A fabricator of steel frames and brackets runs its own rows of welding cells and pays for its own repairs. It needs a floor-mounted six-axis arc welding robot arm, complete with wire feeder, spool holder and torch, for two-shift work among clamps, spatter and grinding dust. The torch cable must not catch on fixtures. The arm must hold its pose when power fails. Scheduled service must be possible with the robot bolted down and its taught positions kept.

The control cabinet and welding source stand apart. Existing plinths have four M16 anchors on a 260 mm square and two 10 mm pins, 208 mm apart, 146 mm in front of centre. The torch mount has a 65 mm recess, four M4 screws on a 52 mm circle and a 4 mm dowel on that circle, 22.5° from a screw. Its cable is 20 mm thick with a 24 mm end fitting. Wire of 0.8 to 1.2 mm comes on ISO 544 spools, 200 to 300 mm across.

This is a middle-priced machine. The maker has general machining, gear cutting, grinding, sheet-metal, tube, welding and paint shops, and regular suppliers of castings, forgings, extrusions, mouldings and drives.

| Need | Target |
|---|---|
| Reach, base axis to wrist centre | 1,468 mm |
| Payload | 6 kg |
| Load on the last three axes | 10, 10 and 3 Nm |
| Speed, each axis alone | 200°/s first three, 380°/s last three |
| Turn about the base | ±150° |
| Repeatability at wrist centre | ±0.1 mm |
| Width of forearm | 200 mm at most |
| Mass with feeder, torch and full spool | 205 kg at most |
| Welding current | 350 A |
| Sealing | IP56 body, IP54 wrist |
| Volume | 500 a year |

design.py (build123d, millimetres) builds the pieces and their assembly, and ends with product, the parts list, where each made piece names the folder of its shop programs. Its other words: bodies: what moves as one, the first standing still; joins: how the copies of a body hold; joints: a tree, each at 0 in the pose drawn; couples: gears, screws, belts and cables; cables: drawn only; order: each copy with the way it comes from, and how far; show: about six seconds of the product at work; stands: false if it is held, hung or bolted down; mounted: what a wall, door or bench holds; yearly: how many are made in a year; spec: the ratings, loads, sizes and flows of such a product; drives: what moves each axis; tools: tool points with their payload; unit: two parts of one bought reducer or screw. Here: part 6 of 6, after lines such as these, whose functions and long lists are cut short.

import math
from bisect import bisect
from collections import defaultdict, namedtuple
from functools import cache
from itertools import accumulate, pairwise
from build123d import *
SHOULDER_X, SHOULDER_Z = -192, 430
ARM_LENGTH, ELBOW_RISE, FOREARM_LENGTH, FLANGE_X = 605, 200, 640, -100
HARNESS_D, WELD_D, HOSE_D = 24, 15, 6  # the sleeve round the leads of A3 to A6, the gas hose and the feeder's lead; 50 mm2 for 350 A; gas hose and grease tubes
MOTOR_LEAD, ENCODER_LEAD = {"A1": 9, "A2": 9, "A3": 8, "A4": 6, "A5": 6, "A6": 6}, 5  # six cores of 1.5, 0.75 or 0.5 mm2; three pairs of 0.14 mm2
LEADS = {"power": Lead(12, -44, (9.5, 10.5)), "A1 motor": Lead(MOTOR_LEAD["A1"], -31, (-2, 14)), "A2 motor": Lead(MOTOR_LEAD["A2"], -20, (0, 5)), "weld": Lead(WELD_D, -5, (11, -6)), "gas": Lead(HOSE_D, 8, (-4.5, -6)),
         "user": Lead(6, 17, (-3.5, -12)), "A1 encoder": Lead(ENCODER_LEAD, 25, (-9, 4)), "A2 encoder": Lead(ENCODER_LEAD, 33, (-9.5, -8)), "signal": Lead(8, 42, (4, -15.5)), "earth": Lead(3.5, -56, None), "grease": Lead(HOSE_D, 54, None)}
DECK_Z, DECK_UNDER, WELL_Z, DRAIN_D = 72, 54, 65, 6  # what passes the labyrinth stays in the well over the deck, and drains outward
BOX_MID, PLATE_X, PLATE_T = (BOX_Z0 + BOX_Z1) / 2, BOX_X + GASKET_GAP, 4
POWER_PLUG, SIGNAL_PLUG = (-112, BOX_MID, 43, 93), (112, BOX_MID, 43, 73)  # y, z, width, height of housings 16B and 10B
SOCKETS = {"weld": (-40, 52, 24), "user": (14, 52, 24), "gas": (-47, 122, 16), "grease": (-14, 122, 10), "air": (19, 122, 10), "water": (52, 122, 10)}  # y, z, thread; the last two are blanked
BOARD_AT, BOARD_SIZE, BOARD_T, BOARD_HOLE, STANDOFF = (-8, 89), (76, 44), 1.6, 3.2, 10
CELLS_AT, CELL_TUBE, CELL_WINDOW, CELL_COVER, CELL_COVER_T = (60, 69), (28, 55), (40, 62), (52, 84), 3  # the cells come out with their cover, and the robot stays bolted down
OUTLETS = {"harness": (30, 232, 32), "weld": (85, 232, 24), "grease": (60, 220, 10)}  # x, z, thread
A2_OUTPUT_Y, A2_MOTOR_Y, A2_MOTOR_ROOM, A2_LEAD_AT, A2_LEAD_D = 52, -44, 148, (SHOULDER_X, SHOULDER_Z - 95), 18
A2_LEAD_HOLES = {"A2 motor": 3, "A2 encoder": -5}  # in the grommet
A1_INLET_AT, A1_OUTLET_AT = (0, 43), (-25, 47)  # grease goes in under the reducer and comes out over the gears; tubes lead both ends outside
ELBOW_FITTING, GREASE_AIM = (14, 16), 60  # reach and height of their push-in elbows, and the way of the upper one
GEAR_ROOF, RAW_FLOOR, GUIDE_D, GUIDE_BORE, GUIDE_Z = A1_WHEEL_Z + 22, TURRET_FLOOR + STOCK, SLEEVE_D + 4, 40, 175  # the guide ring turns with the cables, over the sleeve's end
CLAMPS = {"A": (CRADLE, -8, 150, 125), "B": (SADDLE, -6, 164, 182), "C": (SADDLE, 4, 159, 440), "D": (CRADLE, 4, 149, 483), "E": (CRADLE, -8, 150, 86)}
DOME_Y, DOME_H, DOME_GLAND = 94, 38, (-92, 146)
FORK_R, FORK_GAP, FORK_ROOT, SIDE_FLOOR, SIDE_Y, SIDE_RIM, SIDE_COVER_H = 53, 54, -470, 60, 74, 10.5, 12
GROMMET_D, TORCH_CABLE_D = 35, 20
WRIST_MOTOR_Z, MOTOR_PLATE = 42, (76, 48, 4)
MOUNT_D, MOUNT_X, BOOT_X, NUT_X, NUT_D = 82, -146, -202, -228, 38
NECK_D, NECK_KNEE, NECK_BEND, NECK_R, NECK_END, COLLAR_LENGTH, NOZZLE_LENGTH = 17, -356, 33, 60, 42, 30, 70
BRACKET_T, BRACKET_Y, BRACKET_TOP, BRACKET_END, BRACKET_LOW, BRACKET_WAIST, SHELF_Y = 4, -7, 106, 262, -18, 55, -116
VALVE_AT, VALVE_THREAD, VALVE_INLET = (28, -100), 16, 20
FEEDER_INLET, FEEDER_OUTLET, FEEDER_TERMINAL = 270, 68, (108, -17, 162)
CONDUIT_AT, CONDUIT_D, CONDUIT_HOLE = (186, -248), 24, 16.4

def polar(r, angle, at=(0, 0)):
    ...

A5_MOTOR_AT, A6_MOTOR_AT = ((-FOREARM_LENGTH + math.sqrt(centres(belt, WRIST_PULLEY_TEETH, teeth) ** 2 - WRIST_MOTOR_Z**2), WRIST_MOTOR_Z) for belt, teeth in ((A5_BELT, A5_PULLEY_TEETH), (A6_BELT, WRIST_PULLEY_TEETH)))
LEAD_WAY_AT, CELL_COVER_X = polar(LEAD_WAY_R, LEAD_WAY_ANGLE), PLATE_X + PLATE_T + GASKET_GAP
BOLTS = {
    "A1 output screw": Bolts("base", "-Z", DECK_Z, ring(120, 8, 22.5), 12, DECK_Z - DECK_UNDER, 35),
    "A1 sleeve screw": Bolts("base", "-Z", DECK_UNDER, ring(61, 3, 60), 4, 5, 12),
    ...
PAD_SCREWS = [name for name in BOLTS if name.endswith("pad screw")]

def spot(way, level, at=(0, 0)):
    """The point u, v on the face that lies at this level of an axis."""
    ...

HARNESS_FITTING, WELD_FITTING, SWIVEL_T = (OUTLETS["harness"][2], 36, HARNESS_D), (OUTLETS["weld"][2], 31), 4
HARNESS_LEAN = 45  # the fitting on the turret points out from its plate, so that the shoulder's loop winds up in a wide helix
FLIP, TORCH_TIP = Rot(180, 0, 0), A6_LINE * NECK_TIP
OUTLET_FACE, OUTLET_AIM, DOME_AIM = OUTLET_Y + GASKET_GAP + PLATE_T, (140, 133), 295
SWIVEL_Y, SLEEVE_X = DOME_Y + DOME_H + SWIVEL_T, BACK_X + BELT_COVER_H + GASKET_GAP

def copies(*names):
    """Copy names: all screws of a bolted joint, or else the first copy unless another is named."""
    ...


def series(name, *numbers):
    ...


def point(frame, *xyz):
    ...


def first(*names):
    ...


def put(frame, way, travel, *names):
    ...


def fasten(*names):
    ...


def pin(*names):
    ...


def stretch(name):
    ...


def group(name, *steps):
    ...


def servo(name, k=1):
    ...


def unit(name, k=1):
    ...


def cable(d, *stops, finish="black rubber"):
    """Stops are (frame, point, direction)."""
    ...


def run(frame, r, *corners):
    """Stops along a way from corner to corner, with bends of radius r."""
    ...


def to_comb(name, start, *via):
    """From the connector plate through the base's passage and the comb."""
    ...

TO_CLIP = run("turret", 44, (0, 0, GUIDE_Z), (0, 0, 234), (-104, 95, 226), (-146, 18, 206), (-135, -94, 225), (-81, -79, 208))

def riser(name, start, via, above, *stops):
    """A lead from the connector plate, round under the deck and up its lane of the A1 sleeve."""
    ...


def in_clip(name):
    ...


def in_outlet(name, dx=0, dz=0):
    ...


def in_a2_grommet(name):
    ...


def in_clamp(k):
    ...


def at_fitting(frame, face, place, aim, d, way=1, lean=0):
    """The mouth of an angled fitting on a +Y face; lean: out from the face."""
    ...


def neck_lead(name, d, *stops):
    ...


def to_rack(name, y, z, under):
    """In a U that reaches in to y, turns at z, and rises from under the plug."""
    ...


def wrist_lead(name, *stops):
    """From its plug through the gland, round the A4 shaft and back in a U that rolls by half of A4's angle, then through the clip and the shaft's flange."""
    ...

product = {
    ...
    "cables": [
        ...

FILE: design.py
        riser("A1 encoder", (SIGNAL_PLUG[0], BOX_MID - 12), [((206, 68, 54), (-0.8, -1, -0.5)), ((151, 27, 35), (-1, -0.2, -0.1))], TO_CLIP, *in_clip("A1 encoder"),
              *run("turret", 16, in_clip("A1 encoder")[1][1], (-10, *in_clip("A1 encoder")[1][1][1:]), (-25, -32, 269), (-12, 0, 314), (39, 0, 314))[1:]),
        riser("A2 motor", (POWER_PLUG[0], BOX_MID - 20), [((206, -68, 45), (-0.9, 1.1, -0.3)), ((148, -23, 33), (-1, 0.2, 0))], TO_CLIP, *in_clip("A2 motor"),
              *run("turret", 28, in_clip("A2 motor")[1][1], (14, *in_clip("A2 motor")[1][1][1:]), (5, -66, 258), (-115, -19, 259), spot("Y", -7, (SHOULDER_X + A2_LEAD_HOLES["A2 motor"], A2_LEAD_AT[1])), in_a2_grommet("A2 motor")[0][1])[1:-1],
              *in_a2_grommet("A2 motor"), *run("turret", 28, in_a2_grommet("A2 motor")[1][1], (SHOULDER_X, -149, A2_LEAD_AT[1]), (SHOULDER_X, -149, 364))[1:]),
        riser("A2 encoder", (SIGNAL_PLUG[0], BOX_MID - 22), [((204, 74, 41), (-0.9, -1, -0.2)), ((150, 36, 32), (-1, -0.2, 0))], TO_CLIP, *in_clip("A2 encoder"),
              *run("turret", 16, in_clip("A2 encoder")[1][1], (23, *in_clip("A2 encoder")[1][1][1:]), (13, -76, 255), (-130, -28, 250), spot("Y", -14, (SHOULDER_X + A2_LEAD_HOLES["A2 encoder"], A2_LEAD_AT[1])), in_a2_grommet("A2 encoder")[0][1])[1:-1],
              *in_a2_grommet("A2 encoder"), ("turret", (-202, -112, 337), (-0.2, -1, 0.1)), ("turret", (-204, -154, 357), (0.2, -1, 0.6)), ("turret", (SHOULDER_X - 6, -174, 387), "+Z")),
        # Grease tubes: from the nipple on the connector plate to the underside of the A1 reducer, and from the gear room's roof to the drain valve
        cable(HOSE_D, *to_comb("grease", SOCKETS["grease"][:2], ((205, 20, 86), (-1, 0.6, -0.9)), ((148, 52, 40), (-1, 0.1, -0.4))), ("base", (A1_INLET_AT[0] + ELBOW_FITTING[0], A1_INLET_AT[1], DECK_UNDER - ELBOW_FITTING[1]), "-X"), finish="white plastic"),
        cable(HOSE_D, ("turret", (*polar(ELBOW_FITTING[0], GREASE_AIM, A1_OUTLET_AT), RAW_FLOOR + ELBOW_FITTING[1]), (*polar(1, GREASE_AIM), 0)), ("turret", (30, 102, 200), (1, 0.6, 0.1)), in_outlet("grease"), finish="white plastic"),
        # From the cells to the battery board, with slack for taking their cover out, and a pair for each encoder on to the signal plug
        *(cable(1.5, *run("base", 8, (CELL_COVER_X - CELL_TUBE[1] + 2, CELLS_AT[0] + 2.5 * k, CELLS_AT[1] + 14), (205, CELLS_AT[0] + 2.5 * k, CELLS_AT[1] + 14), (205, 40 + 2.5 * k, 130), (222, 14 + 2.5 * k, 130),
                          (222, BOARD_AT[0] - 1 + 2.5 * k, BOARD_AT[1] - 16), (PLATE_X - 18, BOARD_AT[0] - 1 + 2.5 * k, BOARD_AT[1] - 16)), finish="red plastic" if k else "black plastic") for k in (-1, 0, 1)),
        *(cable(2, *run("base", 7, (PLATE_X - 18, BOARD_AT[0] + 9.5 * (k - 2.5), BOARD_AT[1] + 9), (228 + 2.5 * k, BOARD_AT[0] + 9.5 * (k - 2.5), BOARD_AT[1] + 9), (228 + 2.5 * k, 40, 106),
                        (228 + 2.5 * k, SIGNAL_PLUG[0] + 8 - 3 * k, 106), (PLATE_X - 8, SIGNAL_PLUG[0] + 8 - 3 * k, 106))) for k in range(6)),
        # Harness and welding cable are clamped fast along the lower arm; the loops at shoulder and elbow hold the slack of A2 and A3, and the fitting on the elbow turns with its loop
        cable(HARNESS_D, at_fitting("turret", OUTLET_FACE, OUTLETS["harness"][:2], OUTLET_AIM[0], HARNESS_FITTING[1], lean=HARNESS_LEAN), ("turret", (-105, 272, 326), (-0.9, -0.1, 0.5)), ("arm", (5, 177, -14), (-0.2, -0.8, 0.6)), *in_clamp("E"), *in_clamp("A"), *in_clamp("D"),
              ("arm", (3, 160, 556), (-0.1, 1, 0.9)), ("arm", (-20, 192, 621), (-0.5, 0, 1.2)), ("elbow", (-46, 172, 66), (-0.6, -0.7, 0.7)), at_fitting("swivel", SWIVEL_Y, DOME_GLAND, DOME_AIM, HARNESS_FITTING[1], -1)),
        cable(WELD_D, at_fitting("turret", OUTLET_FACE, OUTLETS["weld"][:2], OUTLET_AIM[1], WELD_FITTING[1]), ("turret", (-50, 262, 374), (-0.6, 0.5, 0.6)), ("turret", (-132, 270, 492), (-0.3, -0.7, 0.7)), *in_clamp("B"), *in_clamp("C"),
              ("arm", (2, 181, 513), (0.2, 0.3, 1)), ("elbow", (10, 191, 37), (0.1, -0.4, 1.1)), ("elbow", (67, 107, 153), (0.5, -1.1, 0.8)), ("elbow", (86, 11, 194), (0.1, -1, 0.3))),
        # In the side cover the trunks part into a motor lead and an encoder lead for each axis. Those of A3 and A4 go out through the round plate
        neck_lead("A3 motor", MOTOR_LEAD["A3"], ("elbow", (-91, -114, 46), (-0.1, -0.8, -1.1)), ("elbow", (-48, -146, 0), "+X")),
        neck_lead("A3 encoder", ENCODER_LEAD, ("elbow", (-79, -134, 43), (-0.1, -1, -0.8)), ("elbow", (-40, -171, 0), "+X")),
        neck_lead("A4 motor", MOTOR_LEAD["A4"], ("elbow", (-104, -102, 116), (-0.7, -0.3, 0.8)), ("elbow", (-131, -108, 164), "+Z")),
        neck_lead("A4 encoder", ENCODER_LEAD, ("elbow", (-108, -93, 122), (-0.9, -0.2, 0.5)), ("elbow", (-154, -108, 169), "+Z")),
        # Those of A5 and A6 end in the plugs of the rack, with slack for lifting the cover; from there the forearm has its own
        to_rack("A5 motor", 54, 152, 156),
        to_rack("A6 motor", 46, 149, 140),
        to_rack("A5 encoder", 55, 143, 157),
        to_rack("A6 encoder", 48, 140, 136),
        wrist_lead("A6 motor", ("forearm", (A6_MOTOR_AT[0] + 24, 14, WRIST_MOTOR_Z), "-X")),
        wrist_lead("A6 encoder", ("forearm", (A6_MOTOR_AT[0] + 21, 37, WRIST_MOTOR_Z), "-X")),
        wrist_lead("A5 motor", *run("forearm", 19, (-309, 26, 14), (-448, 26, 12), (-452, -13, WRIST_MOTOR_Z), (A5_MOTOR_AT[0] - 24, -13, WRIST_MOTOR_Z))),
        wrist_lead("A5 encoder", *run("forearm", 16, (-311, 44, 12), (-453, 32, 9), (-458, -2, 30), (-452, -37, WRIST_MOTOR_Z), (A5_MOTOR_AT[0] - 21, -37, WRIST_MOTOR_Z))),
        # Gas hose and user lead leave the harness by the same plate, for the valve and the feeder's terminal box; from there a lead to the valve's coil, and the gas on to the torch cable
        neck_lead("gas", HOSE_D, ("elbow", (-34, -98, 67), (1, -0.2, -0.4)), ("elbow", (14, -100, 63), (1, 0, 0.6)), ("elbow", (*VALVE_AT, BRACKET_TOP - VALVE_INLET), "+Z")),
        neck_lead("user", LEADS["user"].d, ("elbow", (-36, -95, 82), (1, 0.1, -0.3)), ("elbow", (55, -56, 105), (0.8, 0.2, 0.9)), ("elbow", FEEDER_TERMINAL, "+X")),
        cable(3, ("elbow", (*FEEDER_TERMINAL[:2], FEEDER_TERMINAL[2] - 6), "-X"), ("elbow", (80, -66, 146), (-0.4, -1, 0)), ("elbow", (41, -100, 146), "-X")),
        cable(9, ("elbow", (28, -74, 123), "+Y"), ("elbow", (63, -29, 156), (0.9, 0, 0.9)), ("elbow", (89, -30, 212), (-0.2, 0.3, 1)), ("elbow", (52, -7, 240), (-0.9, 0.4, -0.1)), ("elbow", (0, 0, 213), (-1, 0, -0.3))),
        # Torch cable: wire liner, gas, current and the collision switch's pair, through A4 and A6; its bow in the fork holds the slack of A5
        cable(TORCH_CABLE_D, ("elbow", (FEEDER_OUTLET, 0, ELBOW_RISE), "-X"), ("elbow", (-100, 0, ELBOW_RISE), "-X"), ("forearm", (-260, 0, 0), "-X"), ("forearm", (FORK_ROOT - 2, 0, 0), "-X"),
              ("forearm", (-526, 0, 18), (-1, 0, 0.7)), ("forearm", (-592, 0, 35), (-1, 0, -0.2)), ("forearm", (-635, 0, 6), (-1, 0, -1.5)), ("wrist", (-50, 0, 0), "-X"), ("wrist", (-134, 0, 0), "-X")),
        # Wire and its conduit, a wearing part that is cut to the cell's work. This one is 1,040 long, for work at bench height: it serves all of A3 with A2 at 90 degrees or more, and A3 above -8 at 60.
        # A cell that works low and far out takes one of 1,600, which serves the whole range. The coupling lets go before anything bends
        cable(CONDUIT_D, ("post", (*CONDUIT_AT, 19), "+Z"), ("turret", (292, -238, 698), (0.6, 0.3, 0.7)), ("turret", (350, -200, 722), (1, 0.6, -0.1)), ("turret", (470, -140, 684), (1, 0.45, -0.35)), ("turret", (580, -95, 660), (1, 0.4, 0.05)),
              ("turret", (645, -62, 740), (0.1, 0.2, 1)), ("turret", (596, -34, 900), (-0.55, 0.15, 0.85)), ("turret", (490, -14, 1020), (-0.8, 0.12, 0.6)), ("elbow", (FEEDER_INLET, 0, ELBOW_RISE), "-X")),
        cable(1.2, ("turret", (166, -240, 392), (0.6, 0, 1)), ("turret", (232, -244, 500), (0.3, 0, 1)), ("post", (*CONDUIT_AT, -9), "+Z"), finish="copper"),
    ],
    # The cables are drawn in and plugged before each cover closes; they aren't steps of their own
    "order": [
        first("Base"),
        put("base", "+Y", 20, "Buffer-1"), put("base", "-Y", 20, "Buffer-2"), *fasten("Deck plug"), *pin("A1 output dowel"),
        group("A1 reducer", first(*unit("A1")), stretch("A1 case ring"), put("base", "-Z", 10, "A1 output ring"), put("turret", "+Z", 20, "A1 wheel"), *fasten("A1 wheel screw")),
        group("turret", first("Turret"), put("turret", "-Z", 60, "A1 seal"), *pin("A1 case dowel", "A2 case dowel"), put("turret", "-Z", 80, "@A1 reducer"), *fasten("A1 case screw"),
              put("turret", "+Z", 110, "Guide ring"), {"put": ["Grease elbow-2"], "path": [[0, 0, 10], [0, -20, 0], [0, 0, 100]]}, {"put": copies("Cable clip"), "path": [[0, 0, 10], [10, 35, 0], [0, 0, 100]]},
              *fasten("Clip screw", "Floor plug"), put("turret", "-Y", 10, "Lead grommet")),
        put("base", "+Z", 120, "@turret"), *fasten("A1 output screw"),
        group("sleeve", first("A1 sleeve"), stretch("Sleeve ring")), put("base", "-Z", 190, "@sleeve"), *fasten("A1 sleeve screw"), put("base", "-Z", 60, "Earth lug"), *fasten("Earth screw"),
        put("base", "-Z", 70, "Grease elbow-1"),
        group("A1 motor", first(*servo("Large servo", 1)), stretch("Large servo ring-1"), put("turret", "-Z", 40, "A1 pinion"), put("turret", "-Z", 10, "Pinion washer"), *fasten("A1 pinion screw")),
        put("turret", "+Z", 160, "@A1 motor"), *fasten("A1 motor screw"),
        group("A2 motor", first(*servo("Large servo", 2)), stretch("Large servo ring-2"), put("turret", "+Y", 40, "A2 reducer input"), *fasten("A2 input screw")),
        group("A2 reducer", first(*unit("A2")[:2]), stretch("A2 case ring"), put("arm", "+Y", 10, "A2 output ring")),
        put("turret", "+Y", 70, "@A2 reducer"), *fasten("A2 case screw"), put("turret", "-Y", 100, "@A2 motor"), *fasten("A2 motor screw", "A2 vent screw"),
        group("lower arm", first("Lower arm"), *pin("A2 output dowel", "A3 output dowel"), *(put("arm", BOLTS[name].way, 20, f"Stop pad-{k + 1}") for k, name in enumerate(PAD_SCREWS)), *fasten(*PAD_SCREWS)),
        put("arm", "+Y", 40, "@lower arm"), put("arm", "+Y", 35, "Lower hub ring"), *fasten("A2 output screw"),
        group("gear shaft", first("Gear shaft"), stretch("Bush ring"), put("wrist", "-X", 40, "A6 bearing inner-1", "A6 bearing outer-1"), put("wrist", "-X", 30, "Inner spacer", "Outer spacer"), put("wrist", "-X", 20, "A6 bearing inner-2", "A6 bearing outer-2")),
        group("wrist bush", first("Wrist bush"), put("wrist", "+X", 25, "Wrist grommet")),
        group("wrist cap", first("Wrist cap"), put("wrist", "-X", 10, "A6 seal")),
        group("tool flange", first("Tool flange"), put("wrist", "-X", 35, "Torch dowel")),
        group("wrist", first("Wrist body"), put("wrist", "-Y", 20, "Ear bearing inner", "Ear bearing outer"), put("wrist", "-X", 75, "@wrist bush"), put("wrist", "-X", 70, "@gear shaft"),
              put("wrist", "-X", 15, "Bearing shim"), put("wrist", "-X", 20, "@wrist cap"), *fasten("Wrist cap screw"),
              put("wrist", "-X", 30, "@tool flange"), *fasten("Flange screw"),
              *pin("A5 output dowel"), put("wrist", "-Z", 10, "Grease nipple-3"), *fasten("A6 vent screw")),
        group("A6 reducer", first(*unit("Wrist", 2)), put("wrist", "+Y", 10, "Mitre shim"), put("wrist", "+Y", 20, "Mitre pinion"), *fasten("Mitre pinion screw")),
        *(group(f"{axis} motor", first(*servo("Wrist servo", k)), put("forearm", way, 25, f"Motor plate-{k}"), *fasten(f"{axis} motor screw")) for axis, k, way in (("A5", 1, "+Y"), ("A6", 2, "-Y"))),
        group("A4 shaft", first("A4 shaft"), put("forearm", "-X", 25, "A4 bearing inner", "A4 bearing outer"), *pin("A4 output dowel"), put("forearm", "+X", 10, "Shaft grommet"),
              put("forearm", "+Z", 35, "Shaft clip"), *fasten("Shaft clip screw")),
        group("forearm", first("Forearm"), put("forearm", "-X", 240, "Grommet"), put("forearm", "+X", 280, "Guide tube"), put("forearm", "+Y", 10, "Ear spacer"), put("wrist", "-X", 120, "@wrist"),
              put("forearm", "+Y", 45, *unit("Wrist", 1)), *fasten("A5 case screw"), put("wrist", "-Y", 125, "A5 output screw"), put("wrist", "-Y", 65, "End cap"),
              put("forearm", "-Y", 60, "@A6 reducer"), *fasten("A6 case screw"),
              *(step for axis, k, way, cover, pulleys in (("A5", 1, "+Y", "Right cover", ["A5 pulley", "Wrist pulley-1"]), ("A6", 2, "-Y", "Left cover", series("Wrist pulley", 2, 3))) for step in (
                  put("forearm", way, 130, f"@{axis} motor"), *fasten(f"{axis} plate screw"), put("forearm", way, 15, *pulleys), put("forearm", way, 15, f"{axis} belt"),
                  put("forearm", way, 10, *series("Pulley flange", 2 * k - 1, 2 * k)), *fasten(f"{axis} pulley screw"),
                  put("forearm", way, 10, f"Forearm gasket-{k}"), put("forearm", way, 20, cover), *fasten(f"{axis} cover screw"))),
              *pin("A4 shaft dowel"), put("forearm", "+X", 90, "@A4 shaft"), put("forearm", "+X", 115, "A4 shaft screw"), put("forearm", "+X", 20, *unit("A4")), *fasten("A4 output screw")),
        group("A3 reducer", first(*unit("A3")[:2]), stretch("A3 case ring"), put("arm", "+Y", 10, "A3 output ring")),
        group("A3 motor", first(*servo("A3 servo")), stretch("A3 servo ring"), put("elbow", "+Y", 40, "A3 reducer input"), *fasten("A3 input screw")),
        group("back plate", first("Back plate"), *pin("A4 case dowel"), put("elbow", "-X", 10, "Barrel ring", "A4 servo ring"), put("elbow", "-X", 40, *servo("A4 servo")), put("elbow", "-X", 10, *series("A4 motor washer", 1, 2, 3, 4)), *fasten("A4 motor screw"), put("elbow", "+X", 25, "A4 pulley")),
        group("lead plate", first("Lead plate"), put("elbow", "-Y", 15, "Lead gland"), put("elbow", "+Y", 15, "Lock nut M32-2")),
        group("elbow", first("Elbow"), *pin("A3 case dowel"), put("elbow", "+Y", 60, "@A3 reducer"), *fasten("A3 case screw"), put("elbow", "-Y", 90, "@A3 motor"), *fasten("A3 motor screw", "A3 vent screw"),
              put("elbow", "-Y", 10, "Lead gasket"), put("elbow", "-Y", 15, "@lead plate"), *fasten("Lead plate screw")),
        put("elbow", "-Y", 40, "@elbow"), put("arm", "+Y", 35, "Upper hub ring"), *fasten("A3 output screw"),
        put("forearm", "-X", 180, "@forearm"), put("elbow", "+X", 120, "@back plate"), *fasten("A4 case screw", "Back plate screw"),
        put("elbow", "+X", 20, "A4 wheel"), *fasten("A4 wheel screw"), put("elbow", "+X", 20, "A4 belt"),
        put("elbow", "+X", 10, "A4 flange"), *fasten("A4 pulley screw"), put("elbow", "+X", 30, "Belt gasket"), put("elbow", "+X", 40, "Belt cover"), *fasten("Belt cover screw"),
        put("elbow", "+X", 10, "Sleeve gasket"), put("elbow", "+X", 110, "A4 sleeve"), *fasten("A4 sleeve screw"), put("elbow", "+X", 15, "Sleeve grommet"),
        put("elbow", "+Y", 50, "Loop gland"), put("elbow", "+Y", 20, "Plug rack"), *fasten("Plug rack screw"), group("elbow cover", first("Elbow cover"), put("elbow", "+Y", 15, "Swivel socket", "Swivel elbow")),
        put("elbow", "+Y", 10, "Elbow gasket"), put("elbow", "+Y", 20, "@elbow cover"), *fasten("Dome screw"),
        put("arm", "+Y", 35, *series("Grease nipple", 1, 2)), put("arm", "+Y", 20, "Lower cap", "Upper cap"), *fasten("Lower cap screw", "Upper cap screw"), put("arm", "+Y", 10, *series("Cap plug", 1, 2)),
        *(put("arm", "+Y", 40, *series(name, 1, 2, 3)) for name in ("Cradle", "Cradle liner", "Clamp bar")), *(put("arm", "+Y", 40, *series(name, 1, 2)) for name in ("Clamp liner", "Clamp")), *fasten(*(f"Clamp screw {k}" for k in CLAMPS)),
        group("outlet", first("Outlet plate"), put("turret", "+Y", 15, "Harness fitting-1", "Welding plug", "Grease outlet"), put("turret", "-Y", 15, "Lock nut M32", "Lock nut M24-3", "Lock nut M10-4")),
        put("turret", "+Y", 10, "Outlet gasket"), put("turret", "+Y", 20, "@outlet"), *fasten("Outlet plate screw"),
        put("turret", "+Z", 60, "Turret gasket"), {"put": copies("Turret cover"), "path": [[0, 0, 4], [36, 0, 0], [0, 0, 60]]}, put("turret", "+Z", 80, "Turret cover screw"),
        put("turret", "-Y", 150, "Motor gasket"), put("turret", "-Y", 150, "Motor cover"), *fasten("Motor cover screw"),
        group("connector plate", first("Connector plate"), put("base", "+X", 20, "Power plug", "Signal plug", "Welding socket", "User socket", "Gas coupling", "Grease inlet", *series("Blanking plug", 1, 2)), *fasten("Power plug screw", "Signal plug screw"),
              put("base", "-X", 15, *series("Lock nut M24", 1, 2), "Lock nut M16-1", *series("Lock nut M10", 1, 2, 3), *series("Standoff", 1, 2, 3, 4)), put("base", "-X", 10, "Battery board"), *fasten("Board screw")),
        put("base", "+X", 10, "Panel gasket"), put("base", "+X", 30, "@connector plate"), *fasten("Connector plate screw"), put("base", "-Z", 70, "Cable comb"), *fasten("Comb screw"),
        put("base", "-Z", 10, "Floor gasket"), put("base", "-Z", 10, "Floor plate"), *fasten("Floor plate screw"),
        group("cells", first("Cell cover"), put("base", "-X", 10, "Cell holder"), *fasten("Cell holder screw")), put("base", "+X", 10, "Cell gasket"), put("base", "+X", 60, "@cells"), *fasten("Cell cover screw"),
        group("feed drive", first("Feeder frame"), put("elbow", "-Y", 10, "Feeder motor"), *fasten("Feeder motor screw"), put("elbow", "+Y", 20, *series("Feed roll", 1, 2, 3, 4)), *fasten("Feed roll screw"),
              put("elbow", "+Z", 12, *series("Pressure knob", 1, 2))),

        group("feeder", first("Feeder bracket"), put("elbow", "-X", 10, "Bracket foot"), put("elbow", "+Z", 25, "Insulator", "Gas valve"), put("elbow", "-Z", 25, "Lock nut M16-3"), put("elbow", "+Z", 20, "@feed drive"),
              *(put("elbow", "-Z", 10, *series(name, 1, 2, 3, 4)) for name in ("Feeder bush", "Feeder washer")), *fasten("Feeder screw")),
        put("elbow", "+X", 60, "@feeder"), *fasten("Bracket screw"),
        put("wrist", "-X", 15, "Collision mount"), put("wrist", "-X", 100, "Torch screw"), put("wrist", "-X", 80, "Boot"), put("wrist", "-X", 35, "Neck nut", "Torch neck", "Gas diffuser", "Gas nozzle", "Contact tip"),
        group("guard", first("Guard disc"), put("post", "-Y", 10, "Guard band")),
        group("spool hub", first("Spool hub"), put("post", "-Y", 20, "Drive pin")),
        group("spool holder", first("Spool post"), put("post", "-Y", 10, "@guard"), put("post", "-Y", 110, "Spindle"), *fasten("Spindle screw"), put("post", "+Z", 10, "Conduit arm"), *fasten("Conduit arm screw"),
              put("post", "+Z", 15, "Conduit coupling"), put("post", "-Z", 12, "Lock nut M16-2")),
        put("post", "-Y", 20, "@spool holder"), *fasten("Post screw"), put("post", "-Y", 100, "Friction washer"), put("post", "-Y", 100, "@spool hub"), put("post", "-Y", 60, "Drag spring"),
        put("post", "-Y", 40, "Drag washer"), put("post", "-Y", 65, "Drag screw"), put("post", "-Y", 15, "Hub plug"), put("post", "-Y", 110, "Wire spool"), put("post", "-Y", 60, "Hub nut"),
    ],
    "show": [
        {"move": {"A1": -35, "A2": -48, "A3": 6, "A4": 25, "A5": 15, "A6": -100}, "seconds": 1.5},
        {"move": {"A1": 0, "A2": -38, "A3": -8, "A4": 0, "A5": 22, "A6": 0, "spool": 90}, "seconds": 1.3, "steady": True},
        {"move": {"A1": 35, "A2": -48, "A3": 6, "A4": -25, "A5": 15, "A6": 100, "spool": 180}, "seconds": 1.3, "steady": True},
        {"move": {"A1": 50, "A2": -20, "A3": 20, "A4": -70, "A5": 40, "A6": 150}, "seconds": 1},
        {"move": {"A1": 0, "A2": 0, "A3": 0, "A4": 0, "A5": 0, "A6": 0}, "seconds": 1.3},
    ],
    "stands": False,
    "mounted": ["Base-1"],
    # IP56 is the body's rating; the wrist's is IP54
    "spec": {"grams": 182000, "ip": 56, "loads": [{"joint": joint, "newton_metres": moment} for joint, moment in (("A4", 10), ("A5", 10), ("A6", 3))],
             "flows": [{"of": "argon", "bar": 0.2, "in": point("wrist", MOUNT_X + 6, 0, 0), "out": list((TORCH_TIP * Pos(5.5, 0, COLLAR_LENGTH + NOZZLE_LENGTH - 4)).position), "bore": 2}]},
}
